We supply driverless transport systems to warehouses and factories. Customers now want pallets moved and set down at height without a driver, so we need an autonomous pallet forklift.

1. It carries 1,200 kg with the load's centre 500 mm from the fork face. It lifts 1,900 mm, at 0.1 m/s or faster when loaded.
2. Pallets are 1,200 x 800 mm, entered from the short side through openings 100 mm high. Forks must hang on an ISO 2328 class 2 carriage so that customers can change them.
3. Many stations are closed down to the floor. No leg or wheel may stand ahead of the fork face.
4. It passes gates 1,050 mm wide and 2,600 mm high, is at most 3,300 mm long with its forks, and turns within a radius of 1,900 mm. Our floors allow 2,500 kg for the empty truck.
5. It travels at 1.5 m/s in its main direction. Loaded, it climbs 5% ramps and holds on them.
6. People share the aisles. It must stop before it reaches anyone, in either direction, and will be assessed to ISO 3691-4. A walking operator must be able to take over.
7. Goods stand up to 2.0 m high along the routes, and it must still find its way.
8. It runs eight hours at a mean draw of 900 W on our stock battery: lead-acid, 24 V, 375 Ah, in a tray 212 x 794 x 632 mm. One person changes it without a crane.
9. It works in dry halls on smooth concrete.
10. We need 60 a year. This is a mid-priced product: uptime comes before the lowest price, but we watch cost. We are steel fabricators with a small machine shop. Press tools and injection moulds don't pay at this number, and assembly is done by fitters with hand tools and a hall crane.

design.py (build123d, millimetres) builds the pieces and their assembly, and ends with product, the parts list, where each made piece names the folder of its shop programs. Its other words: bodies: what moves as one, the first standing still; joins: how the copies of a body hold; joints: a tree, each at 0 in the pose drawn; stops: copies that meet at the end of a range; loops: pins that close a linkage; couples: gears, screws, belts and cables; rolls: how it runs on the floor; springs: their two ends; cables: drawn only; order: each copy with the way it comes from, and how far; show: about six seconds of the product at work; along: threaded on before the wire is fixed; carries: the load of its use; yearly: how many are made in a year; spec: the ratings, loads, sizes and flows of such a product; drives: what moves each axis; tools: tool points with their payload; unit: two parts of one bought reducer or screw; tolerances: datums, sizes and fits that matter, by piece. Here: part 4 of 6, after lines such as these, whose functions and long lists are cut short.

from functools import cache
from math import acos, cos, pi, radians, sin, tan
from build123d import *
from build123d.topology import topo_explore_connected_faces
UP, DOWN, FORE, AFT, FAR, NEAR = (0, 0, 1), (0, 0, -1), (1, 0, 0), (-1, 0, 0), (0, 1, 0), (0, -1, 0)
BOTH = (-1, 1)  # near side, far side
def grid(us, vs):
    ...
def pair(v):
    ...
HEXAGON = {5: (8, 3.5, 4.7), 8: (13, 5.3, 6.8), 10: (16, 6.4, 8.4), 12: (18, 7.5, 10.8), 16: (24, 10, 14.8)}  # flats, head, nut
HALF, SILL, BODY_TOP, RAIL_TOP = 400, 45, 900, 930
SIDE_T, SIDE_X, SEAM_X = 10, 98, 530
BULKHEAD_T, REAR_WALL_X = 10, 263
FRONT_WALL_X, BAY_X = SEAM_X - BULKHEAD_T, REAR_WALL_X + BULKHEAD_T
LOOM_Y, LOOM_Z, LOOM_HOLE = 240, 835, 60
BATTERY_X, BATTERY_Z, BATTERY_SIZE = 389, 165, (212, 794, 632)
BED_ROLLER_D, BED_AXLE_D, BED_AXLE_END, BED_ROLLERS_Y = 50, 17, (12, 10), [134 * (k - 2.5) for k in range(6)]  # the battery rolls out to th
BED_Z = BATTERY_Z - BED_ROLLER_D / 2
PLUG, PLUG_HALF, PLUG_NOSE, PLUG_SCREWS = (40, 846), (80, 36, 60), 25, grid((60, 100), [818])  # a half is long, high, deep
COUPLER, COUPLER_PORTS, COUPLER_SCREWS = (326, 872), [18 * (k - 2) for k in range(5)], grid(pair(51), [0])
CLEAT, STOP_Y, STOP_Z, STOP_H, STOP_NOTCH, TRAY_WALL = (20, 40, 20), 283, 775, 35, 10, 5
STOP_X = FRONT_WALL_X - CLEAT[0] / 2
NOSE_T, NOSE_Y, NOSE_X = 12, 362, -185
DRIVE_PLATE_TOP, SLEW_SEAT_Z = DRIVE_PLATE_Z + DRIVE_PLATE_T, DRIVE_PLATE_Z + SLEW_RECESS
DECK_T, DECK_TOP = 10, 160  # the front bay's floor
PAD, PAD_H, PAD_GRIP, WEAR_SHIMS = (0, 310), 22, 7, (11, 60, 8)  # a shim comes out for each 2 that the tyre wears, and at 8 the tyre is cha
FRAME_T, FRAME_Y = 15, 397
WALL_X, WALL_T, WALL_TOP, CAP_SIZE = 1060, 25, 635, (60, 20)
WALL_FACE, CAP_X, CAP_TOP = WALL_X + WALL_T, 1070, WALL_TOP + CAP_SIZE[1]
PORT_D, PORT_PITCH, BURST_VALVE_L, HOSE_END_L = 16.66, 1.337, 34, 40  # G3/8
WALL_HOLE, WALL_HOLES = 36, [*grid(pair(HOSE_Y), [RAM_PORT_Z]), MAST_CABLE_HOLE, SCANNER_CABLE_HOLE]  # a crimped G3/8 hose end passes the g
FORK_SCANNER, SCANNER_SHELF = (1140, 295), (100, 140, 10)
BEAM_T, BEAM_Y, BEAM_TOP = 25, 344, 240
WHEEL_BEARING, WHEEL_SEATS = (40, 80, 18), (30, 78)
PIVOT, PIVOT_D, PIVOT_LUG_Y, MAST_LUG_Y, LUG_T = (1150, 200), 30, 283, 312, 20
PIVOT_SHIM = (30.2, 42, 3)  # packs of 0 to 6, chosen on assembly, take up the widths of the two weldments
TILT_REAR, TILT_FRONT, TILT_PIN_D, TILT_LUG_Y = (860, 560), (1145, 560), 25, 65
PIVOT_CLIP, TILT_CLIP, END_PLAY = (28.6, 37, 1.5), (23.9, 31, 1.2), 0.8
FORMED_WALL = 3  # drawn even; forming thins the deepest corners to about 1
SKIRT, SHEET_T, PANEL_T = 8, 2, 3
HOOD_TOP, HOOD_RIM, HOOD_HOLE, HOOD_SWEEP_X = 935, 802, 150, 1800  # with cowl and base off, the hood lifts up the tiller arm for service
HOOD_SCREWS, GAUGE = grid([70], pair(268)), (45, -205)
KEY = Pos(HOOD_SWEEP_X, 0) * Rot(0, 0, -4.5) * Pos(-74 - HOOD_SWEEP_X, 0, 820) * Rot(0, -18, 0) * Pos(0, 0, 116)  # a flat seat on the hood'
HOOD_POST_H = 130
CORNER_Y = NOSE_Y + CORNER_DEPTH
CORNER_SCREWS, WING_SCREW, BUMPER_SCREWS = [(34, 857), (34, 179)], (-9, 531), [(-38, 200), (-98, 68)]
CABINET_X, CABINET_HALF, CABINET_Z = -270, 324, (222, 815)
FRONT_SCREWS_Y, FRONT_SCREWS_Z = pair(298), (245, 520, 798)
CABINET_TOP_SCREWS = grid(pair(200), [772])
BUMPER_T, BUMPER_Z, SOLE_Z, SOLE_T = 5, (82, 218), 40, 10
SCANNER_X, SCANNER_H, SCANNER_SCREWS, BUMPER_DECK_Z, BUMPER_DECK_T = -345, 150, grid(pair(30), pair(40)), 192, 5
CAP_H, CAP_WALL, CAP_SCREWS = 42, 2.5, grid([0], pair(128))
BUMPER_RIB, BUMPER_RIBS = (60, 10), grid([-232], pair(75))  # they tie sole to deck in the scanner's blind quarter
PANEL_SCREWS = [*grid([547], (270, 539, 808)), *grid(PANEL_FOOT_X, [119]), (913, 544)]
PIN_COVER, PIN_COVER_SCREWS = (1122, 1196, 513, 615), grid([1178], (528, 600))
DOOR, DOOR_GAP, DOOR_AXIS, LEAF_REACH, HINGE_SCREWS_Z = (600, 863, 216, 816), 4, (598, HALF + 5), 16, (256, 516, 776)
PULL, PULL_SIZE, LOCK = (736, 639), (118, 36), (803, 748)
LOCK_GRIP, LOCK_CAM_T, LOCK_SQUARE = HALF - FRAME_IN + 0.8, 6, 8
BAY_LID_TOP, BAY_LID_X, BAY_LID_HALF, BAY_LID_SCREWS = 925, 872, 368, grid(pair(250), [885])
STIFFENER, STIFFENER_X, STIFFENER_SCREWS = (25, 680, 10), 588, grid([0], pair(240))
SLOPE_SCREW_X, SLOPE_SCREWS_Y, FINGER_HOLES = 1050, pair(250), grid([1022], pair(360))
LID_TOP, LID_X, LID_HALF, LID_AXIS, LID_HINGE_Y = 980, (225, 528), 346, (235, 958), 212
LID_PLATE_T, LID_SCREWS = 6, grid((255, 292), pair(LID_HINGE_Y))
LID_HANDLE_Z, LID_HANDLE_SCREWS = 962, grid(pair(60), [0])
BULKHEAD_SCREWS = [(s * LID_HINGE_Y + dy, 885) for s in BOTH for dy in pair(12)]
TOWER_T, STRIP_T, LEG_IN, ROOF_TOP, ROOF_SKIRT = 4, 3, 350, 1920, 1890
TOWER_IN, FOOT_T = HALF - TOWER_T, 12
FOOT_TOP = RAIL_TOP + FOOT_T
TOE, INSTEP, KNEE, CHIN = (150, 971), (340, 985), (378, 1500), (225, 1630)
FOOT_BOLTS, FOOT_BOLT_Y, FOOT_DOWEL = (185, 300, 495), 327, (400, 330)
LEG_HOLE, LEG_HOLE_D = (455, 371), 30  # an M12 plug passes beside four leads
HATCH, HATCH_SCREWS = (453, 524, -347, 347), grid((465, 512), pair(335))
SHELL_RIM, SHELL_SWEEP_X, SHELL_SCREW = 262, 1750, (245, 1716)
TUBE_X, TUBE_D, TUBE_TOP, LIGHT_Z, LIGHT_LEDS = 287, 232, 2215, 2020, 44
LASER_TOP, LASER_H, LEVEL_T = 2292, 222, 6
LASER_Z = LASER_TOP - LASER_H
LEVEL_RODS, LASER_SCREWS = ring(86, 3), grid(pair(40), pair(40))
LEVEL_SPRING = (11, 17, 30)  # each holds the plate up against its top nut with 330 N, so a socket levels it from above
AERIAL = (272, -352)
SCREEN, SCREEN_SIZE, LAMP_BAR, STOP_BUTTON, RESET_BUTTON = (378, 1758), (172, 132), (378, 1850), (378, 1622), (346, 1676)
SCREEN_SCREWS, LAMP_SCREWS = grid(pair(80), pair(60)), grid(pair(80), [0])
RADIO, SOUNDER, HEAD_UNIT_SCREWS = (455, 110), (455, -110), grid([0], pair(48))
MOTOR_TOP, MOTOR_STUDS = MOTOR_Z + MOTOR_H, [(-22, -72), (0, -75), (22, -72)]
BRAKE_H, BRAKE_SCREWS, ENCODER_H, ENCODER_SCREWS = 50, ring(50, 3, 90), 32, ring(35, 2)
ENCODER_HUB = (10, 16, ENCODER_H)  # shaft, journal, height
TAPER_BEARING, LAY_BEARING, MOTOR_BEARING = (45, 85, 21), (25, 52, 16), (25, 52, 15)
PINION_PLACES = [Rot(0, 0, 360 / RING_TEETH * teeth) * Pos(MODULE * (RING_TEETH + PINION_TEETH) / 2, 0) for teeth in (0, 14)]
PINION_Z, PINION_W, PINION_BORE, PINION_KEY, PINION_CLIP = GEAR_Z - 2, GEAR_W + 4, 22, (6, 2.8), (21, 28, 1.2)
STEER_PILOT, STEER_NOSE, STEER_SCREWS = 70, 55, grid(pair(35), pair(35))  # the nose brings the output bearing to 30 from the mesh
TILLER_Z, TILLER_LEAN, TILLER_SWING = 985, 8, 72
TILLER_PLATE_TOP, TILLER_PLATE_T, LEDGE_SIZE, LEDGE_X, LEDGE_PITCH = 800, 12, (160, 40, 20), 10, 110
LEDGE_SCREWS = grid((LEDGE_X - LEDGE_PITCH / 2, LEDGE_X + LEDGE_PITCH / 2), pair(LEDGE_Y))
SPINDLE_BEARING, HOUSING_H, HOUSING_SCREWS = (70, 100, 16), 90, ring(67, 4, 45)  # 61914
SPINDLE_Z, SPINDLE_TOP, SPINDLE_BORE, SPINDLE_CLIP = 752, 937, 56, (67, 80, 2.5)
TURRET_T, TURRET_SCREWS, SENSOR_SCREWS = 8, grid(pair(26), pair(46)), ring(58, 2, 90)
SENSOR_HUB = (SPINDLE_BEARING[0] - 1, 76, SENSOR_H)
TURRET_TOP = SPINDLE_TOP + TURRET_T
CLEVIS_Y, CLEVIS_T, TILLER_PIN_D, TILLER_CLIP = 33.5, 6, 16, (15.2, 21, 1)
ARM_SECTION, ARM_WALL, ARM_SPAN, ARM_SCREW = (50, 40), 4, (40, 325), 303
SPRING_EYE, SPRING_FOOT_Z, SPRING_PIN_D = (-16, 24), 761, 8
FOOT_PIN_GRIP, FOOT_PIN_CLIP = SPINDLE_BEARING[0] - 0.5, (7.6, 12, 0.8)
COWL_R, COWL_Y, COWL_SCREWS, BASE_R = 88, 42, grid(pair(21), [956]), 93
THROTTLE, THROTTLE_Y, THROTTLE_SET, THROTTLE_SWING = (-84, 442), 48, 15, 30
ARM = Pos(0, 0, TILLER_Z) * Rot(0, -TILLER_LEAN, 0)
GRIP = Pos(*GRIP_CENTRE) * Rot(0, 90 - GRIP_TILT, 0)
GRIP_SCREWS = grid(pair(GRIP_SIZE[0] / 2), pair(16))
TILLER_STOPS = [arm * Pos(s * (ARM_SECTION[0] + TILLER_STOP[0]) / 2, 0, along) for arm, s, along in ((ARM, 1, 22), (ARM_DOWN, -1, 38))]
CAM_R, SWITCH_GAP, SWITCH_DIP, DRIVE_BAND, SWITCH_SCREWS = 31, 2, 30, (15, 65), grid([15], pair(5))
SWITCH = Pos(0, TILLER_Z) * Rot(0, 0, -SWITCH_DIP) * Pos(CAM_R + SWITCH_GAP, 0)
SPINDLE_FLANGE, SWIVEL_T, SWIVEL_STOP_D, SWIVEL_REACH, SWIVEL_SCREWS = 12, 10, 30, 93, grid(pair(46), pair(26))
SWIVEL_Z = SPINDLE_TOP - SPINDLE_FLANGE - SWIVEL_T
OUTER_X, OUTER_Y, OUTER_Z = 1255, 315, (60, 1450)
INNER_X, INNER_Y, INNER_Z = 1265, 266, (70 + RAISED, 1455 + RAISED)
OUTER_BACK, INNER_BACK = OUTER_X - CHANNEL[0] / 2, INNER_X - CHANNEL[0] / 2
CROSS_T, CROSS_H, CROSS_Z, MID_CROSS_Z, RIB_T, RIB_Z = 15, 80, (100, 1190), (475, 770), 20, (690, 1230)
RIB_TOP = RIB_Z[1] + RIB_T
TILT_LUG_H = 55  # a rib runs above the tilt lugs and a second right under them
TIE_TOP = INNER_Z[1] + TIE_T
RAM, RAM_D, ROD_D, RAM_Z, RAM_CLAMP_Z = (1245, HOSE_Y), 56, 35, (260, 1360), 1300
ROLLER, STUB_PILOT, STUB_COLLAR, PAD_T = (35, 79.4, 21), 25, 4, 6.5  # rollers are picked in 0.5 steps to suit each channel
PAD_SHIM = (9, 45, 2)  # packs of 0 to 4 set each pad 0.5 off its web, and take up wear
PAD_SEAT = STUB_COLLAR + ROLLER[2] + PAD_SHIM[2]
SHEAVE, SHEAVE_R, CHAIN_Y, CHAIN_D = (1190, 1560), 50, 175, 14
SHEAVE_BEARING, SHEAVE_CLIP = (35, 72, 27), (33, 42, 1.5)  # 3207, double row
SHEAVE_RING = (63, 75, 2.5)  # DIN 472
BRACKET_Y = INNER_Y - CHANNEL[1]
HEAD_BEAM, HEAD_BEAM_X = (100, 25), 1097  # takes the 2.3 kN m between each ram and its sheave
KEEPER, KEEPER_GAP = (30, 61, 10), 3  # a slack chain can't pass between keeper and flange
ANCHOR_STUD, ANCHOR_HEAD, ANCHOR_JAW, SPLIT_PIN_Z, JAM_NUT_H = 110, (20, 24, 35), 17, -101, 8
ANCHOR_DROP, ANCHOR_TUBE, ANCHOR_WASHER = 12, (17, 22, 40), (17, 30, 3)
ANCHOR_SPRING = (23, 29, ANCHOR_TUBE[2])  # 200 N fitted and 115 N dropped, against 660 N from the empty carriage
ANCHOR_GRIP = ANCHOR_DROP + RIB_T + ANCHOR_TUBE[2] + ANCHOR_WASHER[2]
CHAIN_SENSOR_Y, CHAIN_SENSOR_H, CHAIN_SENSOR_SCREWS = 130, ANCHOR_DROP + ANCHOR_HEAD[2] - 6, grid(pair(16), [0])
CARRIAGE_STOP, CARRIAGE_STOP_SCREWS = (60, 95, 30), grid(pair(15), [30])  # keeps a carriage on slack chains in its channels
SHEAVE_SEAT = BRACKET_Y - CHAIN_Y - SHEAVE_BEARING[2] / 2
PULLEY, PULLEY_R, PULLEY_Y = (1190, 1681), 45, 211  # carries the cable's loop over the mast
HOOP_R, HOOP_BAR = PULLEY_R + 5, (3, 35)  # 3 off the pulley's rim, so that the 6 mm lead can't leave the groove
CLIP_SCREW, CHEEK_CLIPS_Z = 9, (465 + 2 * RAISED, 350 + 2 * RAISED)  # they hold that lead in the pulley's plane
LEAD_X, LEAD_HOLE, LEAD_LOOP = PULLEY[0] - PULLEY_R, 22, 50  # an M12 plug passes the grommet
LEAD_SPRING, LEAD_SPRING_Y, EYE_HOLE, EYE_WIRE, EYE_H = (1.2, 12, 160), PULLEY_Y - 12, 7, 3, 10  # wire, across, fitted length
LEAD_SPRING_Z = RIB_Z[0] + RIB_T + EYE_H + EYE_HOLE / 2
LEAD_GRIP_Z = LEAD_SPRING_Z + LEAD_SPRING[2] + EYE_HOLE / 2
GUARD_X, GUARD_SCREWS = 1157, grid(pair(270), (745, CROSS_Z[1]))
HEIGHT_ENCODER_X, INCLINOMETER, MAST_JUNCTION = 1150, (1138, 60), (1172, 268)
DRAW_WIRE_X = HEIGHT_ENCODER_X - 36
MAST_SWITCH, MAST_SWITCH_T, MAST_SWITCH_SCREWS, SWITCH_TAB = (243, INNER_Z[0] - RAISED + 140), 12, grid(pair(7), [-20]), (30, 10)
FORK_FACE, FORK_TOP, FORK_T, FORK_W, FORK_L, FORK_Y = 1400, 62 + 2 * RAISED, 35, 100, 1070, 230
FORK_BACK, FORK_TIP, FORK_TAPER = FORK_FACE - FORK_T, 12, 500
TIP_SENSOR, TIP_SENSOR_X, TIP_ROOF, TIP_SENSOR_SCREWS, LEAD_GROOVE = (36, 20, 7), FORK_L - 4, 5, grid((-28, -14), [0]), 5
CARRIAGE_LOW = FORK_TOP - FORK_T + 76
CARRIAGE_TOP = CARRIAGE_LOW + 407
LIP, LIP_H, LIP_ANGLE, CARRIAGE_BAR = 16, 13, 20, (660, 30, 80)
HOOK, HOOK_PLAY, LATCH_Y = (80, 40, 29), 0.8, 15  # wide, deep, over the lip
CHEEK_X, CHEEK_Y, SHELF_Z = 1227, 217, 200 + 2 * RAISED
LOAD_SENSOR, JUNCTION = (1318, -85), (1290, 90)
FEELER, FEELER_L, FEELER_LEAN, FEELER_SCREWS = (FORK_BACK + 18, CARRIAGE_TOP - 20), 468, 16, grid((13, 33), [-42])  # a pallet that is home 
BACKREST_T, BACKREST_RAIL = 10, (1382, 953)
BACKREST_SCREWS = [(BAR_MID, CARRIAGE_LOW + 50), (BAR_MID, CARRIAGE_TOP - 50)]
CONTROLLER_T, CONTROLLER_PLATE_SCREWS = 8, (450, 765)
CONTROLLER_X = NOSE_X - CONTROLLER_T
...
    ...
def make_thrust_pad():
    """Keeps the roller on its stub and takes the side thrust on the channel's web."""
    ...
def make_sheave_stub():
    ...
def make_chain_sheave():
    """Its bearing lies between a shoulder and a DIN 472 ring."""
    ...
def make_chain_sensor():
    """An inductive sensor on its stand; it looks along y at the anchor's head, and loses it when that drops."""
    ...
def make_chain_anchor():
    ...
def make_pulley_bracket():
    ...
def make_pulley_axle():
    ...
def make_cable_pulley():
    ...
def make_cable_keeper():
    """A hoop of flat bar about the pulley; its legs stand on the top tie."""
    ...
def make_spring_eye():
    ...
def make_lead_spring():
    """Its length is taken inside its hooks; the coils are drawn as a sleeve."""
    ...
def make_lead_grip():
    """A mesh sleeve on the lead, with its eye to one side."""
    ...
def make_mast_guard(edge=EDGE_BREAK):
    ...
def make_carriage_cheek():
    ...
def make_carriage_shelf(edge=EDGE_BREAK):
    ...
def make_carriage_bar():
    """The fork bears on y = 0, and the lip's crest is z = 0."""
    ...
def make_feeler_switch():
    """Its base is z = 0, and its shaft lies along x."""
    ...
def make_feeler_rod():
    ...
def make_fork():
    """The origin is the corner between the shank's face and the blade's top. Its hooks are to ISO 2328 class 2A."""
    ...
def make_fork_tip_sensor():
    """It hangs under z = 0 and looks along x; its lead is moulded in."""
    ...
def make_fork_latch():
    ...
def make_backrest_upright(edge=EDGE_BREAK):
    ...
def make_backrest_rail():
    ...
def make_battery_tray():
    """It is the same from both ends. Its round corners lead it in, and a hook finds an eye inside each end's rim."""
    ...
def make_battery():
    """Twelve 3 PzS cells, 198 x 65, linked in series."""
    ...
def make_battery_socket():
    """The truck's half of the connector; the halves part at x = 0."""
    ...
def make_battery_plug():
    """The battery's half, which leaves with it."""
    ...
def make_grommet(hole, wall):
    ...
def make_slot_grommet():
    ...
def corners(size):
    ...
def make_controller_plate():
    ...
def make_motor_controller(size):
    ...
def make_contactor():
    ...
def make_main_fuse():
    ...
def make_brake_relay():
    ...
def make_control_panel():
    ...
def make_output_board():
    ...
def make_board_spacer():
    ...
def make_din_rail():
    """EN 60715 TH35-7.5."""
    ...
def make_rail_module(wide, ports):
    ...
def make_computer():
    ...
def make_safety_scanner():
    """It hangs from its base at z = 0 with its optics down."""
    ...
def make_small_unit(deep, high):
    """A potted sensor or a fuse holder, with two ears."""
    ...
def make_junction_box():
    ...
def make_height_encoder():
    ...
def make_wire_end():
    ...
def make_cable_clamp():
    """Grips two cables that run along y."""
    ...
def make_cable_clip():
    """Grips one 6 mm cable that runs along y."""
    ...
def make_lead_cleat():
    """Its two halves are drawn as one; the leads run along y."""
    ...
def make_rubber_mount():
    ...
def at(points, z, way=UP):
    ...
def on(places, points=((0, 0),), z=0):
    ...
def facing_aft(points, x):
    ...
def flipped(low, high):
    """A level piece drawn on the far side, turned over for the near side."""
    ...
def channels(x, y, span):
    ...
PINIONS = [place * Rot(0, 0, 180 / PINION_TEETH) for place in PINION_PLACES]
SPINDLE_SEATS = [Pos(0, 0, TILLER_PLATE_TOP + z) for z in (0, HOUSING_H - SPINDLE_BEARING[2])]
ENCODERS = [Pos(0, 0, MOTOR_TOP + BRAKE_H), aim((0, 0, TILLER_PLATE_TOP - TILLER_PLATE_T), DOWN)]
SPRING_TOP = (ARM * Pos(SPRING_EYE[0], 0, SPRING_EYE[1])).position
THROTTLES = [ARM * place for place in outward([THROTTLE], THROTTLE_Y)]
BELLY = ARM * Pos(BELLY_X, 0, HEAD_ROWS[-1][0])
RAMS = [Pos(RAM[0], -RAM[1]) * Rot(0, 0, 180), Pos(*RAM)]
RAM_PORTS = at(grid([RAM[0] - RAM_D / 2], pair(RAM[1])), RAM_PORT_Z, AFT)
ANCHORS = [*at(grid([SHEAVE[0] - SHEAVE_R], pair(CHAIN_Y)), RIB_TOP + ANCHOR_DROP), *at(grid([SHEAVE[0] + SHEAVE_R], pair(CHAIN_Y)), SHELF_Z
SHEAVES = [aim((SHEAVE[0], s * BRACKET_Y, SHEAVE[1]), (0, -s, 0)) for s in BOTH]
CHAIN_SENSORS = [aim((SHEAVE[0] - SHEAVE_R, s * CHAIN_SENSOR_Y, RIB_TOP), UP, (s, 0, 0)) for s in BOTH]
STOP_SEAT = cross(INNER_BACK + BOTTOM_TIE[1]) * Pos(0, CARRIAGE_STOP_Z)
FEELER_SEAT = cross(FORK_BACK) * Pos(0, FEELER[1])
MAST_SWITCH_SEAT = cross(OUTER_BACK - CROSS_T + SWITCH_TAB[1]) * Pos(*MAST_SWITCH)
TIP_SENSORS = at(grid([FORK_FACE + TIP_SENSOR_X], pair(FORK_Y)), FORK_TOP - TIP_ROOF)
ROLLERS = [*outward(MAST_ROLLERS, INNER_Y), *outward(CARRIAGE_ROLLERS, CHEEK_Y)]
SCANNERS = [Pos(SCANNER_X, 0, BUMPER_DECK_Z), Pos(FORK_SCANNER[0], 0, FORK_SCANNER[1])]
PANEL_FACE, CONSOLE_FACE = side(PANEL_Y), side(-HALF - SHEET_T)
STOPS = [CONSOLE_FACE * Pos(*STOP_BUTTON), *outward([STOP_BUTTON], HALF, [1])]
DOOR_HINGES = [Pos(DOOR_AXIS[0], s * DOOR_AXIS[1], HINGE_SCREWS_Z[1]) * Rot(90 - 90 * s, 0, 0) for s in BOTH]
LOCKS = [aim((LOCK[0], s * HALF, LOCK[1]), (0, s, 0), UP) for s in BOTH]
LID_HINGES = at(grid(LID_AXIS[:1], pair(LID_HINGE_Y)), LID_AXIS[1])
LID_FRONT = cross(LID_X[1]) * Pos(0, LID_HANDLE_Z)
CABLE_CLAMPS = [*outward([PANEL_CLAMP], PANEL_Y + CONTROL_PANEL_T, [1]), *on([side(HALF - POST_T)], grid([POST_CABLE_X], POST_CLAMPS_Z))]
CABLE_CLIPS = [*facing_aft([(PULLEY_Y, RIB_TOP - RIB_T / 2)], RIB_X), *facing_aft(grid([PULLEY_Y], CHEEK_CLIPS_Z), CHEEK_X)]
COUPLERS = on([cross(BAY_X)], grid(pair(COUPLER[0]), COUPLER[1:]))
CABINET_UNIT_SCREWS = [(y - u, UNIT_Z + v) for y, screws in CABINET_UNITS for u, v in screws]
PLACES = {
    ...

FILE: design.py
    "Steering motor": on(PINION_PLACES[:1], z=DRIVE_PLATE_TOP),
    "Steering motor shaft": on(PINIONS[:1], z=DRIVE_PLATE_TOP),
    "Steering encoder": on(PINION_PLACES[1:], z=DRIVE_PLATE_TOP),
    "Steering encoder shaft": on(PINIONS[1:], z=DRIVE_PLATE_TOP),
    "Steering pinion": on(PINIONS, z=PINION_Z),
    "Pinion circlip": on(PINIONS, z=PINION_Z - 0.1 - PINION_CLIP[2]),
    "Steering screw": on(PINION_PLACES, STEER_SCREWS, DRIVE_PLATE_TOP + 10),
    # Tiller
    "Tiller plate": [Pos(0, 0, TILLER_PLATE_TOP - TILLER_PLATE_T)],
    "Tiller plate screw": at(LEDGE_SCREWS, TILLER_PLATE_TOP),
    "Tiller housing": [Pos(0, 0, TILLER_PLATE_TOP)],
    "Housing screw": at(HOUSING_SCREWS, TILLER_PLATE_TOP + 12),
    "Spindle bearing inner": SPINDLE_SEATS,
    "Spindle bearing outer": SPINDLE_SEATS,
    "Tiller spindle": [Pos(0, 0, SPINDLE_Z)],
    "Spindle circlip": [Pos(0, 0, TILLER_PLATE_TOP - 0.25 - SPINDLE_CLIP[2])],
    "Tiller sensor": ENCODERS[1:],
    "Tiller sensor hub": ENCODERS[1:],
    "Swivel ring": [Pos(0, 0, SWIVEL_Z)],
    "Swivel screw": at(SWIVEL_SCREWS, SWIVEL_Z, DOWN),
    "Swivel stop": at(grid([SWIVEL_STOP_D], pair(SWIVEL_REACH)), TILLER_PLATE_TOP),
    "Turret plate": [Pos(0, 0, SPINDLE_TOP)],
    "Turret screw": at(TURRET_SCREWS, TURRET_TOP),
    "Clevis lug": sides(CLEVIS_Y, CLEVIS_T),
    "Tiller stop": TILLER_STOPS,
    "Tiller switch": [side(CLEVIS_Y - CLEVIS_T) * SWITCH],
    "Tiller arm": [ARM],
    "Knuckle plate": [ARM * place for place in sides(ARM_SECTION[1] / 2 + CLEVIS_T, CLEVIS_T)],
    "Tiller bush": [ARM * place for place in outward([(0, 0)], ARM_SECTION[1] / 2 + CLEVIS_T)],
    "Tiller pin": [aim((0, -CLEVIS_Y, TILLER_Z), FAR)],
    "Tiller circlip": [aim((0, CLEVIS_Y + END_PLAY, TILLER_Z), FAR)],
    "Gas spring": [aim((0, 0, SPRING_FOOT_Z), tuple((SPRING_TOP - Vector(0, 0, SPRING_FOOT_Z)).normalized()), tuple(Vector(FAR).cross(SPRING_TOP - Vector(0, 0, SPRING_FOOT_Z))))],
    "Spring pin": on([ARM * side(25)], [SPRING_EYE]),
    "Spring foot pin": outward([(0, SPRING_FOOT_Z)], -SENSOR_HUB[0] / 2, [1]),
    "Foot pin circlip": outward([(0, SPRING_FOOT_Z)], FOOT_PIN_GRIP - SENSOR_HUB[0] / 2, [1]),
    "Tiller cowl": [Pos(0, 0, TURRET_TOP)],
    "Tiller base": [Pos(0, 0, SPINDLE_TOP) * Rot(0, 0, turn) for turn in (180, 0)],
    "Cowl screw": outward(COWL_SCREWS, COWL_Y + 3),
    "Tiller head": [ARM],
    "Head screw": [ARM * place for place in outward([(0, ARM_SCREW)], 28)],
    "Tiller handle": [ARM * GRIP],
    "Handle screw": on([ARM * GRIP], GRIP_SCREWS, -1),
    "Throttle": THROTTLES,
    "Throttle wing": [place * Rot(0, 0, s * THROTTLE_SET) for s, place in zip(BOTH, THROTTLES)],
    "Keypad": on([ARM * GRIP], z=-7),
    "Belly switch": [BELLY],
    "Belly button": [BELLY],
    # Outer mast
    "Outer channel": channels(OUTER_X, OUTER_Y, OUTER_Z),
    "Mast cross bar": on([cross(OUTER_BACK - CROSS_T)], grid([0], CROSS_Z)),
    "Mast cross plate": [cross(OUTER_BACK - CROSS_T)],
    "Lower rib": [Pos(0, 0, RIB_Z[0])],
    "Tilt rib": [Pos(0, 0, TILT_FRONT[1] - TILT_LUG_H - RIB_T)],
    "Anchor rib": [Pos(0, 0, RIB_Z[1])],
    "Mast lug": sides(MAST_LUG_Y, BEAM_T),
    "Tilt lug": sides(TILT_LUG_Y, LUG_T),
    "Ram foot": on(RAMS, z=RAM_Z[0] - LUG_T),
    "Ram collar": on(RAMS, z=RAM_CLAMP_Z),
    "Switch tab": [MAST_SWITCH_SEAT],
    "Pivot bush": outward([PIVOT], MAST_LUG_Y),
    "Pivot shim": [*outward([PIVOT], BEAM_Y - BEAM_T - PIVOT_SHIM[2]), *outward([PIVOT], BEAM_Y)],
    "Pivot pin": outward([PIVOT], PIVOT_LUG_Y - LUG_T),
    "Pivot circlip": outward([PIVOT], BEAM_Y + PIVOT_SHIM[2] + END_PLAY),
    "Ram barrel": at(grid(RAM[:1], pair(RAM[1])), RAM_Z[0]),
    "Ram rod": on(RAMS, z=INNER_Z[1]),
    "Ram foot screw": at(grid(RAM[:1], pair(RAM[1])), RAM_Z[0] - LUG_T, DOWN),
    "Ram head bolt": on(RAMS, z=TIE_TOP),
    "Burst valve": RAM_PORTS,
    "Hose end": on(RAM_PORTS, z=BURST_VALVE_L),
    "Tilt barrel": [Pos(TILT_REAR[0], 0, TILT_REAR[1])],
    "Tilt rod": [Pos(TILT_REAR[0], 0, TILT_REAR[1])],
    "Tilt pin": [aim((x, -TILT_LUG_Y, z), FAR) for x, z in (TILT_REAR, TILT_FRONT)],
    "Tilt circlip": outward([TILT_REAR, TILT_FRONT], TILT_LUG_Y + END_PLAY, [1]),
    "Mast guard": [cross(GUARD_X)],
    "Guard spacer": on([cross(GUARD_X + PANEL_T)], GUARD_SCREWS),
    "Guard screw": facing_aft(GUARD_SCREWS, GUARD_X),
    "Height encoder": [Pos(HEIGHT_ENCODER_X, 0, RIB_TOP)],
    "Inclinometer": at([INCLINOMETER], RIB_Z[0] + RIB_T),
    "Chain sensor": CHAIN_SENSORS,
    "Mast switch": [MAST_SWITCH_SEAT],
    "Mast switch screw": [place * Rot(180, 0, 0) for place in on([MAST_SWITCH_SEAT], MAST_SWITCH_SCREWS, -SWITCH_TAB[1])],
    "Chain anchor": ANCHORS,
    "Anchor tube": on(ANCHORS[:2], z=ANCHOR_WASHER[2] - ANCHOR_GRIP),
    "Anchor spring": on(ANCHORS[:2], z=ANCHOR_WASHER[2] - ANCHOR_GRIP),
    "Anchor washer": on(ANCHORS[:2], z=-ANCHOR_GRIP),
    "Anchor lock nut": on(ANCHORS[2:], z=LUG_T - ANCHOR_GRIP),
    "Anchor nut": on(ANCHORS, z=-ANCHOR_GRIP - HEXAGON[16][2]),
    "Anchor jam nut": on(ANCHORS, z=-ANCHOR_GRIP - HEXAGON[16][2] - JAM_NUT_H),
    "Anchor split pin": [anchor * aim((0, 0, SPLIT_PIN_Z), (0, -s, 0)) for anchor, s in zip(ANCHORS, BOTH * 2)],
    "Lead grommet": [Pos(LEAD_X, PULLEY_Y, RIB_TOP)],
    "Spring eye": [Pos(LEAD_X, LEAD_SPRING_Y, RIB_Z[0] + RIB_T)],
    "Lead spring": [Pos(LEAD_X, LEAD_SPRING_Y, LEAD_SPRING_Z)],
    "Lead grip": [Pos(LEAD_X, PULLEY_Y, LEAD_GRIP_Z)],
    # Inner mast
    "Near inner channel": channels(INNER_X, INNER_Y, INNER_Z)[:1],
    "Far inner channel": channels(INNER_X, INNER_Y, INNER_Z)[1:],
    "Top tie": [Pos(0, 0, INNER_Z[1])],
    "Head beam": [Pos(0, 0, INNER_Z[1] - HEAD_BEAM[0])],
    "Chain keeper": at(grid(SHEAVE[:1], pair(BRACKET_Y - KEEPER[1] / 2)), SHEAVE[1] + SHEAVE_R + CHAIN_D / 2 + KEEPER_GAP + KEEPER[2] / 2),
    "Wire end": [Pos(DRAW_WIRE_X, 0, INNER_Z[1] - HEAD_BEAM[0])],
    "Bottom tie": on([cross(INNER_BACK)], [(0, INNER_Z[0])]),
    "Carriage stop": [STOP_SEAT],
    "Carriage stop screw": on([STOP_SEAT], CARRIAGE_STOP_SCREWS, CARRIAGE_STOP[2]),
    "Sheave bracket": sides(BRACKET_Y + BEAM_T, BEAM_T),
    "Sheave stub": SHEAVES,
    "Sheave bearing inner": on(SHEAVES, z=SHEAVE_SEAT),
    "Sheave bearing outer": on(SHEAVES, z=SHEAVE_SEAT),
    "Chain sheave": on(SHEAVES, z=BRACKET_Y - CHAIN_Y),
    "Sheave ring": on(SHEAVES, z=SHEAVE_SEAT + SHEAVE_BEARING[2] + 0.05),
    "Sheave circlip": on(SHEAVES, z=SHEAVE_SEAT + SHEAVE_BEARING[2] + 0.15),
    "Pulley bracket": [side(BRACKET_Y + 10)],
    "Cable keeper": on([side(PULLEY_Y - 7 + HOOP_BAR[1])], [PULLEY]),
    "Pulley axle": on([side(BRACKET_Y)], [PULLEY]),
    "Cable pulley": on([side(PULLEY_Y)], [PULLEY]),
    "Roller stub": ROLLERS,
    "Roller inner ring": on(ROLLERS, z=STUB_COLLAR),
    "Mast roller": on(ROLLERS, z=STUB_COLLAR),
    "Pad shim": on(ROLLERS, z=STUB_COLLAR + ROLLER[2]),
    "Thrust pad": on(ROLLERS, z=PAD_SEAT),
    "Thrust pad screw": on(ROLLERS, z=PAD_SEAT + PAD_T - 0.8),
    # Carriage and forks
    "Carriage cheek": sides(CHEEK_Y, LUG_T),
    "Carriage shelf": [Pos(0, 0, SHELF_Z)],
    "Carriage bar": [aim((FORK_BACK, 0, CARRIAGE_TOP), UP, FAR), aim((FORK_BACK, 0, CARRIAGE_LOW), DOWN, NEAR)],
    "Fork": on(sides(FORK_Y + FORK_W / 2, FORK_W), [(FORK_FACE, FORK_TOP)]),
    "Fork latch": at(grid([FORK_BACK - LATCH_Y], pair(FORK_Y)), CARRIAGE_TOP + HOOK[2]),
    "Fork tip sensor": TIP_SENSORS,
    "Tip sensor screw": on(TIP_SENSORS, TIP_SENSOR_SCREWS, TIP_ROOF),
    "Backrest upright": sides(CARRIAGE_BAR[0] / 2 + BACKREST_T, BACKREST_T),
    "Backrest rail": on([side(0)], [BACKREST_RAIL]),
    "Backrest screw": outward(BACKREST_SCREWS, CARRIAGE_BAR[0] / 2 + BACKREST_T),
    "Load sensor": at([LOAD_SENSOR], SHELF_Z + LUG_T),
    "Feeler switch": [FEELER_SEAT],
    "Feeler rod": [Pos(FEELER[0], 0, FEELER[1]) * Rot(0, -FEELER_LEAN, 0)],
    "Feeler screw": on([FEELER_SEAT], FEELER_SCREWS, 28),
    "Junction box": [*at([JUNCTION], SHELF_Z + LUG_T), *at([MAST_JUNCTION], RIB_TOP)],
    "Safety scanner": SCANNERS,
    "Fork scanner screw": on(SCANNERS[1:], SCANNER_SCREWS, SCANNER_SHELF[2]),
    # Battery, power electronics, controls and hydraulics
    "Battery tray": [Pos(BATTERY_X, 0, BATTERY_Z)],
    "Battery": [Pos(BATTERY_X, 0, BATTERY_Z)],
    "Bed roller axle": on([cross(BATTERY_X)], grid(BED_ROLLERS_Y, [BED_Z])),
    "Bed roller": on([cross(BATTERY_X)], grid(BED_ROLLERS_Y, [BED_Z])),
    "Battery cleat": at(grid([STOP_X], pair(STOP_Y)), STOP_Z - CLEAT[2] / 2),
    "Battery stop": on(sides(STOP_Y + LUG_T / 2, LUG_T), [(STOP_X, STOP_Z)]),
    "Battery stop screw": at(grid([STOP_X], pair(STOP_Y)), STOP_Z + STOP_H),
    "Battery socket": facing_aft([PLUG], FRONT_WALL_X),
    "Battery plug": facing_aft([PLUG], FRONT_WALL_X),
    "Plug screw": facing_aft(PLUG_SCREWS, FRONT_WALL_X - 6),
    "Wall grommet": facing_aft(WALL_HOLES, WALL_X),
    "Grommet": [*facing_aft(grid(pair(LOOM_Y), [LOOM_Z]), REAR_WALL_X), *on([cross(SEAM_X)], grid(pair(LOOM_Y), [LOOM_Z]))],
    "Controller plate": [cross(CONTROLLER_X)],
    "Controller plate screw": facing_aft(grid(pair(NOSE_Y - NOSE_T / 2), CONTROLLER_PLATE_SCREWS), CONTROLLER_X),
    "Slot grommet": [cross(CONTROLLER_X)],
    "Traction controller": facing_aft([(TRACTION_UNIT_Y, UNIT_Z)], CONTROLLER_X),
    "Pump controller": facing_aft([(PUMP_UNIT_Y, UNIT_Z)], CONTROLLER_X),
    "Steering controller": facing_aft([(STEER_UNIT_Y, UNIT_Z)], CONTROLLER_X),
    "Contactor": facing_aft(grid(CONTACTORS_Y, [UNIT_Z]), CONTROLLER_X),
    "Main fuse": facing_aft([(FUSE_Y, UNIT_Z)], CONTROLLER_X),
    "Control fuse": facing_aft([CONTROL_FUSE], CONTROLLER_X),
    "Steering fuse": facing_aft([STEERING_FUSE], CONTROLLER_X),
    "Control fuse screw": facing_aft(CONTROL_FUSE_SCREWS, CONTROLLER_X - 4),
    "Brake relay": facing_aft([BRAKE_RELAY], CONTROLLER_X),
    "Brake relay screw": on(facing_aft([BRAKE_RELAY], CONTROLLER_X), RELAY_SCREWS, 4),
    "Control panel": [Location()],
    "Control panel screw": at(PANEL_FEET, DECK_TOP + CONTROL_PANEL_T),
    "Cable clamp": CABLE_CLAMPS,
    "Cable clamp screw": on(CABLE_CLAMPS, [(CLAMP_SCREW, 0)], 9),
    "Cable clip": CABLE_CLIPS,
    "Cable clip screw": on(CABLE_CLIPS, [(CLIP_SCREW, 0)], 2),
    "Output board": on([PANEL_FACE], [BOARD], 10),
    "Board spacer": on([PANEL_FACE * Pos(*BOARD)], BOARD_SCREWS),
    "Board screw": on([PANEL_FACE * Pos(*BOARD)], BOARD_SCREWS, 10 + BOARD_T),
    "DIN rail": on([PANEL_FACE], [(sum(DIN_SCREWS) / 2, DIN_Z)]),
    "Safety controller": on([PANEL_FACE], [(SAFETY_X, DIN_Z)]),
    "Converter": on([PANEL_FACE], [(CONVERTER_X, DIN_Z)]),
    "Computer": on([PANEL_FACE], [COMPUTER]),
    "Rubber mount": on([Pos(*PACK)], MOUNTS, DECK_TOP),
    "Mount nut": on([Pos(*PACK)], MOUNTS, PACK_Z + 6),
    "Oil tank": at([PACK], PACK_Z),
    "Valve block": at([PACK], PACK_Z + TANK_H),
    "Pump motor": at([PACK], PACK_Z + TANK_H + BLOCK_H),
    "Power pack screw": on([Pos(*PACK)], PACK_SCREWS, PACK_Z + TANK_H + BLOCK_H + 8),
    "Unit screw": facing_aft(CABINET_UNIT_SCREWS, CONTROLLER_X - 5),
    "Computer screw": on([PANEL_FACE * Pos(*COMPUTER)], corners(COMPUTER_SIZE), 5),
    "Rail screw": on([PANEL_FACE], grid(DIN_SCREWS, [DIN_Z]), 1),
    "Height encoder screw": on([Pos(HEIGHT_ENCODER_X, 0)], HEAD_UNIT_SCREWS, RIB_TOP + 5),
    "Encoder screw": at(ENCODER_SCREWS, MOTOR_TOP + BRAKE_H + 4),
    "Tiller sensor screw": at(SENSOR_SCREWS, TILLER_PLATE_TOP - TILLER_PLATE_T - 4, DOWN),
    "Tiller switch screw": [place * Rot(180, 0, 0) for place in on([side(CLEVIS_Y) * SWITCH], SWITCH_SCREWS)],
    "Inclinometer screw": on([Pos(*INCLINOMETER)], SMALL_UNIT_SCREWS, RIB_Z[0] + RIB_T + 4),
    "Chain sensor screw": on(CHAIN_SENSORS, CHAIN_SENSOR_SCREWS, 4),
    "Mast junction screw": on([Pos(*MAST_JUNCTION)], JUNCTION_SCREWS, RIB_TOP + 4),
    "Shelf screw": [*on([Pos(*LOAD_SENSOR)], SMALL_UNIT_SCREWS, SHELF_Z + LUG_T + 4), *on([Pos(*JUNCTION)], JUNCTION_SCREWS, SHELF_Z + LUG_T + 4)],
    # Sensor tower
    "Tower tie": [Pos(0, 0, BODY_TOP)],
    "Tower foot": flipped(RAIL_TOP, FOOT_TOP),
    "Tower bolt": at(grid(FOOT_BOLTS, pair(FOOT_BOLT_Y)), FOOT_TOP),
    "Tower dowel": at(grid(FOOT_DOWEL[:1], pair(FOOT_DOWEL[1])), FOOT_TOP - 30),
    "Near cheek": sides(HALF, TOWER_T)[:1],
    "Far cheek": sides(HALF, TOWER_T)[1:],
    "Inner cheek": sides(LEG_IN + TOWER_T, TOWER_T),
    "Leg front": sides(TOWER_IN, TOWER_IN - LEG_IN - TOWER_T),
    "Leg back": on([cross(SEAM_X - TOWER_T)], grid(pair((TOWER_IN + LEG_IN + TOWER_T) / 2), [0])),
    "Head tray": [Location()],
    "Roof": [Location()],
    "Roof lip": [Pos(0, 0, ROOF_SKIRT)],
    "Laser tube": [Pos(TUBE_X, 0, ROOF_TOP)],
    "Tray grommet": at(grid(LEG_HOLE[:1], pair(LEG_HOLE[1])), KNEE[1] + STRIP_T),
    "Leg grommet": at(grid(LEG_HOLE[:1], pair(LEG_HOLE[1])), BODY_TOP, DOWN),
    "Tower coupler": COUPLERS,
    "Coupler screw": on(COUPLERS, COUPLER_SCREWS, 4),
    "Roof hatch": [Pos(0, 0, ROOF_TOP)],
    "Hatch screw": at(HATCH_SCREWS, ROOF_TOP + SHEET_T),
    "Head shell": [Location()],
    "Shell insert": outward([SHELL_SCREW], TOWER_IN),
    "Shell screw": outward([SHELL_SCREW], HALF),
    "Levelling rod": on([Pos(TUBE_X, 0)], LEVEL_RODS, LASER_Z + 16),
    "Levelling nut": [place for z in (ROOF_TOP, LASER_Z - LEVEL_T - LEVEL_SPRING[2] - HEXAGON[10][2], LASER_Z, ROOF_TOP - TOWER_T - HEXAGON[10][2]) for place in on([Pos(TUBE_X, 0)], LEVEL_RODS, z)],
    "Levelling spring": on([Pos(TUBE_X, 0)], LEVEL_RODS, LASER_Z - LEVEL_T - LEVEL_SPRING[2]),
    "Levelling plate": [Pos(TUBE_X, 0, LASER_Z - LEVEL_T)],
    "Navigation laser": [Pos(TUBE_X, 0, LASER_Z)],
    "Laser screw": [Pos(TUBE_X, 0) * place for place in at(LASER_SCREWS, LASER_Z - LEVEL_T, DOWN)],
    "Light ring": [Pos(TUBE_X, 0, LIGHT_Z)],
    "Console plate": [CONSOLE_FACE * Pos(0, 0, -SHEET_T)],
    "Touchscreen": on([CONSOLE_FACE], [SCREEN]),
    "Screen glass": on([CONSOLE_FACE], [SCREEN]),
    "Lamp bar": on([CONSOLE_FACE], [LAMP_BAR]),
    "Console screw": [*on([CONSOLE_FACE * Pos(*SCREEN)], SCREEN_SCREWS, 5), *on([CONSOLE_FACE * Pos(*LAMP_BAR)], LAMP_SCREWS, 5)],
    "Stop collar": STOPS,
    "Emergency stop button": on(STOPS, z=2),
    "Stop contact block": outward([STOP_BUTTON], TOWER_IN),
    "Reset button": on([CONSOLE_FACE], [RESET_BUTTON]),
    "Reset contact block": outward([RESET_BUTTON], TOWER_IN, [-1]),
    "Radio": at([RADIO], KNEE[1] + STRIP_T),
    "Aerial": at([AERIAL], ROOF_TOP),
    "Aerial nut": at([AERIAL], ROOF_TOP - TOWER_T, DOWN),
    "Sounder": at([SOUNDER], KNEE[1] + STRIP_T),
    "Tray screw": [Pos(*unit) * place for unit in (RADIO, SOUNDER) for place in at(HEAD_UNIT_SCREWS, KNEE[1], DOWN)],
    # Covers and bumper
    "Hood": [Location()],
    "Hood post": at(HOOD_SCREWS, TILLER_PLATE_TOP),
    "Hood sleeve": at(HOOD_SCREWS, HOOD_TOP - FORMED_WALL),
    "Hood washer": [*at(HOOD_SCREWS, HOOD_TOP), *at(HOOD_SCREWS, TILLER_PLATE_TOP + HOOD_POST_H)],
    "Hood screw": at(HOOD_SCREWS, HOOD_TOP + 2),
    "Battery gauge": at([GAUGE], HOOD_TOP),
    "Key switch": [KEY],
    "Key": [KEY],
    "Key switch nut": on([KEY], z=-FORMED_WALL - 5),
    "Near corner cover": [side(-NOSE_Y)],
    "Far corner cover": [aim((0, NOSE_Y, 0), FAR, AFT)],
    "Corner washer": outward(CORNER_SCREWS, CORNER_Y),

    "Corner screw": outward(CORNER_SCREWS, CORNER_Y + 2.5),
    "Nose cover": [Location()],
    "Wing screw": outward([WING_SCREW], CORNER_Y + SHEET_T),
    "Nose clinch nut": on([cross(CABINET_X)], grid(FRONT_SCREWS_Y, FRONT_SCREWS_Z[:2])),
    "Cabinet top": [Location()],
    "Top clinch nut": on([cross(CABINET_X + SHEET_T)], grid(FRONT_SCREWS_Y, FRONT_SCREWS_Z[2:])),
    "Cabinet top screw": facing_aft(CABINET_TOP_SCREWS, CONTROLLER_X - SHEET_T),
    "Front panel": [cross(CABINET_X - 2 * SHEET_T)],
    "Front panel screw": facing_aft(grid(FRONT_SCREWS_Y, FRONT_SCREWS_Z), CABINET_X - 2 * SHEET_T),
    "Bumper band": [Location()],
    "Bumper sole": [Pos(0, 0, SOLE_Z)],
    "Bumper deck": [Pos(0, 0, BUMPER_DECK_Z)],
    "Bumper rib": at(BUMPER_RIBS, SOLE_Z + SOLE_T),
    "Bumper screw": outward(BUMPER_SCREWS, CORNER_Y + BUMPER_T),
    "Band screw": band_screws(),
    "Scanner screw": on(SCANNERS[:1], SCANNER_SCREWS, BUMPER_DECK_T),
    "Scanner cap": on(SCANNERS[:1], z=BUMPER_DECK_T),
    "Scanner cap screw": on(SCANNERS[:1], CAP_SCREWS, BUMPER_DECK_T + 4),
    "Side panel": sides(HALF, PANEL_T),
    "Side panel screw": outward(PANEL_SCREWS, HALF),
    "Tilt pin cover": sides(HALF, PANEL_T),
    "Pin cover screw": outward(PIN_COVER_SCREWS, HALF),
    "Door": sides(HALF, PANEL_T),
    "Door hinge frame leaf": DOOR_HINGES,
    "Door hinge door leaf": DOOR_HINGES,
    "Frame leaf screw": outward(grid([DOOR_AXIS[0] - LEAF_REACH], HINGE_SCREWS_Z), HALF + 2),
    "Door leaf screw": outward(grid([DOOR_AXIS[0] + LEAF_REACH], HINGE_SCREWS_Z), HALF + 2),
    "Door leaf nut": outward(grid([DOOR_AXIS[0] + LEAF_REACH], HINGE_SCREWS_Z), FRAME_Y - HEXAGON[5][2]),
    "Door pull": outward([PULL], HALF),
    "Lock housing": LOCKS,
    "Lock core": LOCKS,
    "Lock nut": on(LOCKS, z=-PANEL_T - 5),
    "Lock cam": on(LOCKS, z=-LOCK_GRIP - LOCK_CAM_T),
    "Lock cam washer": on(LOCKS, z=-LOCK_GRIP - LOCK_CAM_T - 2),
    "Lock cam screw": [place * Rot(180, 0, 0) for place in on(LOCKS, z=-LOCK_GRIP - LOCK_CAM_T - 2)],
    "Slope cover": [Location()],
    "Slope clinch nut": facing_aft(BAY_LID_SCREWS, BAY_LID_X - 2 * SHEET_T),
    "Slope screw": at(grid([SLOPE_SCREW_X], SLOPE_SCREWS_Y), CAP_TOP + SHEET_T),
    "Bay lid": [Location()],
    "Bay lid stiffener": [Pos(STIFFENER_X, 0, BAY_LID_TOP - SHEET_T - STIFFENER[2] / 2)],
    "Stiffener screw": on([Pos(STIFFENER_X, 0)], STIFFENER_SCREWS, BAY_LID_TOP),
    "Bay lid screw": [*on([cross(BAY_LID_X)], BAY_LID_SCREWS), *facing_aft(BULKHEAD_SCREWS, FRONT_WALL_X - SHEET_T)],
    "Battery lid": [Location()],
    "Lid plate": [Pos(0, 0, LID_TOP)],
    "Lid screw": at(LID_SCREWS, LID_TOP + LID_PLATE_T),
    "Lid handle": [LID_FRONT],
    "Lid handle screw": [place * Rot(180, 0, 0) for place in on([LID_FRONT], LID_HANDLE_SCREWS, -SHEET_T)],
    "Lid hinge base": LID_HINGES,
    "Lid hinge leaf": LID_HINGES,
    "Lid hinge screw": facing_aft(BULKHEAD_SCREWS, REAR_WALL_X - 8),
}


def copies(name, piece):
    return [place * piece for place in PLACES[name]]


if __name__ == "__main__":
    assembly = Compound(children=[
        *copies("Side plate", make_side_plate()),  # Side plate
        *copies("Bulkhead", make_bulkhead()),  # Bulkhead
        *copies("Battery floor", make_battery_floor()),  # Battery floor
        *copies("Battery guide", make_battery_guide()),  # Battery guide
        *copies("Battery end stop", make_battery_end_stop()),  # Battery end stop
        *copies("Nose plate", make_nose_plate()),  # Nose plate
        *copies("Drive plate", make_drive_plate()),  # Drive plate
        *copies("Ballast shelf", make_ballast_shelf()),  # Ballast shelf
        *copies("Top rail", make_top_rail()),  # Top rail
        *copies("Frame plate", make_frame_plate()),  # Frame plate
        *copies("Floor plate", make_floor_plate()),  # Floor plate
        *copies("Cross wall", make_cross_wall()),  # Cross wall
        *copies("Wall cap", make_wall_cap()),  # Wall cap
        *copies("Scanner shelf", make_scanner_shelf()),  # Scanner shelf
        *copies("Near wheel guard", make_near_wheel_guard()),  # Near wheel guard
        *copies("Far wheel guard", make_far_wheel_guard()),  # Far wheel guard
        *copies("Axle beam", make_axle_beam()),  # Axle beam
        *copies("Pivot lug", make_pivot_lug()),  # Pivot lug
        *copies("Tilt anchor", make_tilt_anchor()),  # Tilt anchor
        *copies("Cable post", make_cable_post()),  # Cable post
        *copies("Cover post", make_cover_post()),  # Cover post
        *copies("Ledge", make_ledge()),  # Ledge
        *copies("Steering stop", make_steering_stop()),  # Steering stop
        *copies("Ballast packer", make_ballast_packer()),  # Ballast packer
        *copies("Tail ballast", make_tail_ballast()),  # Tail ballast
        *copies("Rear ballast", make_rear_ballast()),  # Rear ballast
        *copies("Top ballast", make_top_ballast()),  # Top ballast
        *copies("Ballast stud", make_screw("ROD", 16, 340)),  # Ballast stud
        *copies("Top ballast stud", make_screw("ROD", 16, 290)),  # Top ballast stud
        *copies("Ballast nut", make_nut(16)),  # Ballast nut
        *copies("Wear shim", make_ring(*WEAR_SHIMS)),  # Wear shim
        *copies("Anti tip pad", make_anti_tip_pad()),  # Anti tip pad
        *copies("Pad screw", make_screw("ISO4762", 10, 25)),  # Pad screw
        *copies("Stub axle", make_stub_axle()),  # Stub axle
        *copies("Axle screw", make_screw("ISO4762", 12, 35)),  # Axle screw
        *copies("Load wheel hub", make_load_wheel_hub()),  # Load wheel hub
        *copies("Load tyre", make_load_tyre()),  # Load tyre
        *copies("Wheel bearing inner", make_race(*WHEEL_BEARING, False)),  # Wheel bearing inner
        *copies("Wheel bearing outer", make_race(*WHEEL_BEARING, True)),  # Wheel bearing outer
        *copies("Wheel spacer", make_wheel_spacer()),  # Wheel spacer
        *copies("Axle cap", make_axle_cap()),  # Axle cap
        *copies("Axle cap screw", make_screw("ISO10642", 10, 25)),  # Axle cap screw
        *copies("Gearbox housing", make_gearbox_housing()),  # Gearbox housing
        *copies("Wheel shaft", make_wheel_shaft()),  # Wheel shaft
        *copies("Layshaft", make_layshaft()),  # Layshaft
        *copies("Input pinion", make_input_pinion()),  # Input pinion
        *copies("Wheel shaft bearing", make_ring(*TAPER_BEARING)),  # Wheel shaft bearing
        *copies("Layshaft bearing", make_ring(*LAY_BEARING)),  # Layshaft bearing
        *copies("Wheel shaft seal", make_ring(*TAPER_BEARING[:2], 6)),  # Wheel shaft seal
        *copies("Drive rim", make_drive_rim()),  # Drive rim
        *copies("Drive tyre", make_drive_tyre()),  # Drive tyre
        *copies("Wheel bolt", make_screw("ISO4762", 12, 35)),  # Wheel bolt
        *copies("Ring gear", make_ring_gear()),  # Ring gear
        *copies("Slewing inner ring", make_slewing_inner_ring()),  # Slewing inner ring
        *copies("Slewing outer ring", make_slewing_outer_ring()),  # Slewing outer ring
        *copies("Ring gear screw", make_screw("ISO4762", 10, 70)),  # Ring gear screw
        *copies("Slewing screw", make_screw("ISO4762", 10, 45)),  # Slewing screw
        *copies("Motor stator", make_motor_stator()),  # Motor stator
        *copies("Motor rotor", make_motor_rotor()),  # Motor rotor
        *copies("Motor bearing", make_ring(*MOTOR_BEARING)),  # Motor bearing
        *copies("Motor stud", make_screw("ROD", 8, 270)),  # Motor stud
        *copies("Motor nut", make_nut(8)),  # Motor nut
        *copies("Traction brake", make_traction_brake()),  # Traction brake
        *copies("Brake disc", make_brake_disc()),  # Brake disc
        *copies("Brake screw", make_screw("ISO4762", 6, 60)),  # Brake screw
        *copies("Traction encoder", make_traction_encoder()),  # Traction encoder
        *copies("Encoder hub", make_encoder_hub(*ENCODER_HUB)),  # Encoder hub
        *copies("Hub set screw", make_screw("ISO4026", 4, 6)),  # Hub set screw
        *copies("Lead cleat", make_lead_cleat()),  # Lead cleat
        *copies("Lead cleat screw", make_screw("ISO4762", 5, 35)),  # Lead cleat screw
        *copies("Steering motor", make_steering_motor()),  # Steering motor
        *copies("Steering motor shaft", make_keyed_shaft()),  # Steering motor shaft
        *copies("Steering encoder", make_steering_encoder()),  # Steering encoder
        *copies("Steering encoder shaft", make_keyed_shaft()),  # Steering encoder shaft
        *copies("Steering pinion", make_steering_pinion()),  # Steering pinion
        *copies("Pinion circlip", make_circlip(*PINION_CLIP)),  # Pinion circlip
        *copies("Steering screw", make_screw("ISO4762", 8, 25)),  # Steering screw
        *copies("Tiller plate", make_tiller_plate()),  # Tiller plate
        *copies("Tiller plate screw", make_screw("ISO4762", 8, 25)),  # Tiller plate screw
        *copies("Tiller housing", make_tiller_housing()),  # Tiller housing
        *copies("Housing screw", make_screw("ISO4762", 8, 25)),  # Housing screw
        *copies("Spindle bearing inner", make_race(*SPINDLE_BEARING, False)),  # Spindle bearing inner
        *copies("Spindle bearing outer", make_race(*SPINDLE_BEARING, True)),  # Spindle bearing outer
        *copies("Tiller spindle", make_tiller_spindle()),  # Tiller spindle
        *copies("Spindle circlip", make_circlip(*SPINDLE_CLIP)),  # Spindle circlip
        *copies("Tiller sensor", make_tiller_sensor()),  # Tiller sensor
        *copies("Tiller sensor hub", make_encoder_hub(*SENSOR_HUB)),  # Tiller sensor hub
        *copies("Swivel ring", make_swivel_ring()),  # Swivel ring
        *copies("Swivel screw", make_screw("ISO4762", 6, 20)),  # Swivel screw
        *copies("Swivel stop", make_swivel_stop()),  # Swivel stop
        *copies("Turret plate", make_turret_plate()),  # Turret plate
        *copies("Turret screw", make_screw("ISO10642", 6, 16)),  # Turret screw
        *copies("Clevis lug", make_clevis_lug()),  # Clevis lug
        *copies("Tiller stop", make_tiller_stop()),  # Tiller stop
        *copies("Tiller switch", make_tiller_switch()),  # Tiller switch
        *copies("Tiller arm", make_tiller_arm()),  # Tiller arm
        *copies("Knuckle plate", make_knuckle_plate()),  # Knuckle plate
        *copies("Tiller bush", make_tiller_bush()),  # Tiller bush
        *copies("Tiller pin", make_tiller_pin()),  # Tiller pin
        *copies("Tiller circlip", make_circlip(*TILLER_CLIP)),  # Tiller circlip
        *copies("Gas spring", make_gas_spring()),  # Gas spring
        *copies("Spring pin", make_slotted_pin(SPRING_PIN_D, 50)),  # Spring pin
        *copies("Spring foot pin", make_spring_foot_pin()),  # Spring foot pin
        *copies("Foot pin circlip", make_circlip(*FOOT_PIN_CLIP)),  # Foot pin circlip
        *copies("Tiller cowl", make_tiller_cowl()),  # Tiller cowl
        *copies("Tiller base", make_tiller_base()),  # Tiller base
        *copies("Cowl screw", make_screw("ISO7380", 5, 18)),  # Cowl screw
        *copies("Tiller head", make_tiller_head()),  # Tiller head
        *copies("Head screw", make_screw("ISO7380", 4, 12)),  # Head screw
        *copies("Tiller handle", make_tiller_handle()),  # Tiller handle
        *copies("Handle screw", make_screw("TAPPING", 4.2, 25)),  # Handle screw
        *copies("Throttle", make_throttle()),  # Throttle
        *copies("Throttle wing", make_throttle_wing()),  # Throttle wing
        *copies("Keypad", make_keypad()),  # Keypad
        *copies("Belly switch", make_belly_switch()),  # Belly switch
        *copies("Belly button", make_belly_button()),  # Belly button
        *copies("Outer channel", make_outer_channel()),  # Outer channel
        *copies("Mast cross bar", make_mast_cross_bar()),  # Mast cross bar
        *copies("Mast cross plate", make_mast_cross_plate()),  # Mast cross plate
        *copies("Lower rib", make_lower_rib()),  # Lower rib
        *copies("Tilt rib", make_tilt_rib()),  # Tilt rib
        *copies("Anchor rib", make_anchor_rib()),  # Anchor rib
        *copies("Mast lug", make_mast_lug()),  # Mast lug
        *copies("Tilt lug", make_tilt_lug()),  # Tilt lug
        *copies("Ram foot", make_ram_foot()),  # Ram foot
        *copies("Ram collar", make_ram_collar()),  # Ram collar
        *copies("Switch tab", make_switch_tab()),  # Switch tab
        *copies("Pivot bush", make_pivot_bush()),  # Pivot bush
        *copies("Pivot shim", make_ring(*PIVOT_SHIM)),  # Pivot shim
        *copies("Pivot pin", make_pivot_pin()),  # Pivot pin
        *copies("Pivot circlip", make_circlip(*PIVOT_CLIP)),  # Pivot circlip
        *copies("Ram barrel", make_ram_barrel()),  # Ram barrel
        *copies("Ram rod", make_ram_rod()),  # Ram rod
        *copies("Ram foot screw", make_screw("ISO4762", 12, 35)),  # Ram foot screw
        *copies("Ram head bolt", make_screw("ISO4017", 12, 40)),  # Ram head bolt
        *copies("Burst valve", make_burst_valve()),  # Burst valve
        *copies("Hose end", make_hose_end()),  # Hose end
        *copies("Tilt barrel", make_tilt_barrel()),  # Tilt barrel
        *copies("Tilt rod", make_tilt_rod()),  # Tilt rod
        *copies("Tilt pin", make_tilt_pin()),  # Tilt pin
        *copies("Tilt circlip", make_circlip(*TILT_CLIP)),  # Tilt circlip
        *copies("Mast guard", make_mast_guard()),  # Mast guard
        *copies("Guard spacer", make_ring(6.5, 16, OUTER_BACK - CROSS_T - GUARD_X - PANEL_T)),  # Guard spacer
        *copies("Guard screw", make_screw("ISO7380", 6, 40)),  # Guard screw
        *copies("Height encoder", make_height_encoder()),  # Height encoder
        *copies("Inclinometer", make_small_unit(28, 18)),  # Inclinometer
        *copies("Chain sensor", make_chain_sensor()),  # Chain sensor
        *copies("Mast switch", make_mast_switch()),  # Mast switch
        *copies("Mast switch screw", make_screw("ISO4762", 4, 16)),  # Mast switch screw
        *copies("Chain anchor", make_chain_anchor()),  # Chain anchor
        *copies("Anchor tube", make_ring(*ANCHOR_TUBE)),  # Anchor tube
        *copies("Anchor spring", make_ring(*ANCHOR_SPRING)),  # Anchor spring
        *copies("Anchor washer", make_ring(*ANCHOR_WASHER)),  # Anchor washer
        *copies("Anchor lock nut", make_nut(16)),  # Anchor lock nut
        *copies("Anchor nut", make_nut(16)),  # Anchor nut
        *copies("Anchor jam nut", make_nut(16, JAM_NUT_H)),  # Anchor jam nut
        *copies("Anchor split pin", make_split_pin()),  # Anchor split pin
        *copies("Lead grommet", make_grommet(LEAD_HOLE, RIB_T)),  # Lead grommet
        *copies("Spring eye", make_spring_eye()),  # Spring eye
        *copies("Lead spring", make_lead_spring()),  # Lead spring
        *copies("Lead grip", make_lead_grip()),  # Lead grip
        *copies("Near inner channel", make_near_inner_channel()),  # Near inner channel
        *copies("Far inner channel", make_far_inner_channel()),  # Far inner channel
        *copies("Top tie", make_top_tie()),  # Top tie
        *copies("Head beam", make_head_beam()),  # Head beam
        *copies("Chain keeper", make_chain_keeper()),  # Chain keeper
        *copies("Wire end", make_wire_end()),  # Wire end
        *copies("Bottom tie", make_bottom_tie()),  # Bottom tie
        *copies("Carriage stop", make_carriage_stop()),  # Carriage stop
        *copies("Carriage stop screw", make_screw("ISO4762", 10, 40)),  # Carriage stop screw
        *copies("Sheave bracket", make_sheave_bracket()),  # Sheave bracket
        *copies("Sheave stub", make_sheave_stub()),  # Sheave stub
        *copies("Sheave bearing inner", make_race(*SHEAVE_BEARING, False)),  # Sheave bearing inner
        *copies("Sheave bearing outer", make_race(*SHEAVE_BEARING, True)),  # Sheave bearing outer
        *copies("Chain sheave", make_chain_sheave()),  # Chain sheave
        *copies("Sheave ring", make_circlip(*SHEAVE_RING, 16)),  # Sheave ring
        *copies("Sheave circlip", make_circlip(*SHEAVE_CLIP)),  # Sheave circlip
        *copies("Pulley bracket", make_pulley_bracket()),  # Pulley bracket
        *copies("Cable keeper", make_cable_keeper()),  # Cable keeper
        *copies("Pulley axle", make_pulley_axle()),  # Pulley axle
        *copies("Cable pulley", make_cable_pulley()),  # Cable pulley
        *copies("Roller stub", make_roller_stub()),  # Roller stub
        *copies("Roller inner ring", make_race(*ROLLER, False)),  # Roller inner ring
        *copies("Mast roller", make_race(*ROLLER, True)),  # Mast roller
        *copies("Pad shim", make_ring(*PAD_SHIM)),  # Pad shim
        *copies("Thrust pad", make_thrust_pad()),  # Thrust pad
        *copies("Thrust pad screw", make_screw("ISO10642", 8, 20)),  # Thrust pad screw
        *copies("Carriage cheek", make_carriage_cheek()),  # Carriage cheek
        *copies("Carriage shelf", make_carriage_shelf()),  # Carriage shelf
        *copies("Carriage bar", make_carriage_bar()),  # Carriage bar
        *copies("Fork", make_fork()),  # Fork
        *copies("Fork latch", make_fork_latch()),  # Fork latch
        *copies("Fork tip sensor", make_fork_tip_sensor()),  # Fork tip sensor
        *copies("Tip sensor screw", make_screw("ISO10642", 4, 12)),  # Tip sensor screw
        *copies("Backrest upright", make_backrest_upright()),  # Backrest upright
        *copies("Backrest rail", make_backrest_rail()),  # Backrest rail
        *copies("Backrest screw", make_screw("ISO7380", 10, 25)),  # Backrest screw
        *copies("Load sensor", make_small_unit(28, 30)),  # Load sensor
        *copies("Feeler switch", make_feeler_switch()),  # Feeler switch
        *copies("Feeler rod", make_feeler_rod()),  # Feeler rod
        *copies("Feeler screw", make_screw("ISO4762", 4, 35)),  # Feeler screw
        *copies("Junction box", make_junction_box()),  # Junction box
        *copies("Safety scanner", make_safety_scanner()),  # Safety scanner
        *copies("Fork scanner screw", make_screw("ISO4762", 5, 20)),  # Fork scanner screw
        *copies("Battery tray", make_battery_tray()),  # Battery tray
        *copies("Battery", make_battery()),  # Battery
        *copies("Bed roller axle", make_bed_roller_axle()),  # Bed roller axle
        *copies("Bed roller", make_bed_roller()),  # Bed roller
        *copies("Battery cleat", make_battery_cleat()),  # Battery cleat
        *copies("Battery stop", make_battery_stop()),  # Battery stop
        *copies("Battery stop screw", make_screw("ISO4762", 8, 50)),  # Battery stop screw
        *copies("Battery socket", make_battery_socket()),  # Battery socket
        *copies("Battery plug", make_battery_plug()),  # Battery plug
        *copies("Plug screw", make_screw("ISO4762", 6, 16)),  # Plug screw
        *copies("Wall grommet", make_grommet(WALL_HOLE, WALL_T)),  # Wall grommet
        *copies("Grommet", make_grommet(LOOM_HOLE, BULKHEAD_T)),  # Grommet
        *copies("Controller plate", make_controller_plate()),  # Controller plate
        *copies("Controller plate screw", make_screw("ISO4762", 6, 20)),  # Controller plate screw
        *copies("Slot grommet", make_slot_grommet()),  # Slot grommet
        *copies("Traction controller", make_motor_controller(CONTROLLER_SIZE)),  # Traction controller
        *copies("Pump controller", make_motor_controller(CONTROLLER_SIZE)),  # Pump controller
        *copies("Steering controller", make_motor_controller(STEER_UNIT_SIZE)),  # Steering controller
        *copies("Contactor", make_contactor()),  # Contactor
        *copies("Main fuse", make_main_fuse()),  # Main fuse
        *copies("Control fuse", make_small_unit(20, 26)),  # Control fuse
        *copies("Steering fuse", make_small_unit(20, 26)),  # Steering fuse
        *copies("Control fuse screw", make_screw("ISO4762", 4, 12)),  # Control fuse screw
        *copies("Brake relay", make_brake_relay()),  # Brake relay
        *copies("Brake relay screw", make_screw("ISO4762", 4, 12)),  # Brake relay screw
        *copies("Control panel", make_control_panel()),  # Control panel
        *copies("Control panel screw", make_screw("ISO4762", 6, 12)),  # Control panel screw
        *copies("Cable clamp", make_cable_clamp()),  # Cable clamp
        *copies("Cable clamp screw", make_screw("ISO4762", 4, 16)),  # Cable clamp screw
        *copies("Cable clip", make_cable_clip()),  # Cable clip
        *copies("Cable clip screw", make_screw("ISO4762", 4, 10)),  # Cable clip screw
        *copies("Output board", make_output_board()),  # Output board
        *copies("Board spacer", make_board_spacer()),  # Board spacer
        *copies("Board screw", make_screw("ISO4762", 3, 6)),  # Board screw
        *copies("DIN rail", make_din_rail()),  # DIN rail
        *copies("Safety controller", make_rail_module(126, SAFETY_PORTS)),  # Safety controller
        *copies("Converter", make_rail_module(62, MODULE_PORTS)),  # Converter
        *copies("Computer", make_computer()),  # Computer
        *copies("Rubber mount", make_rubber_mount()),  # Rubber mount
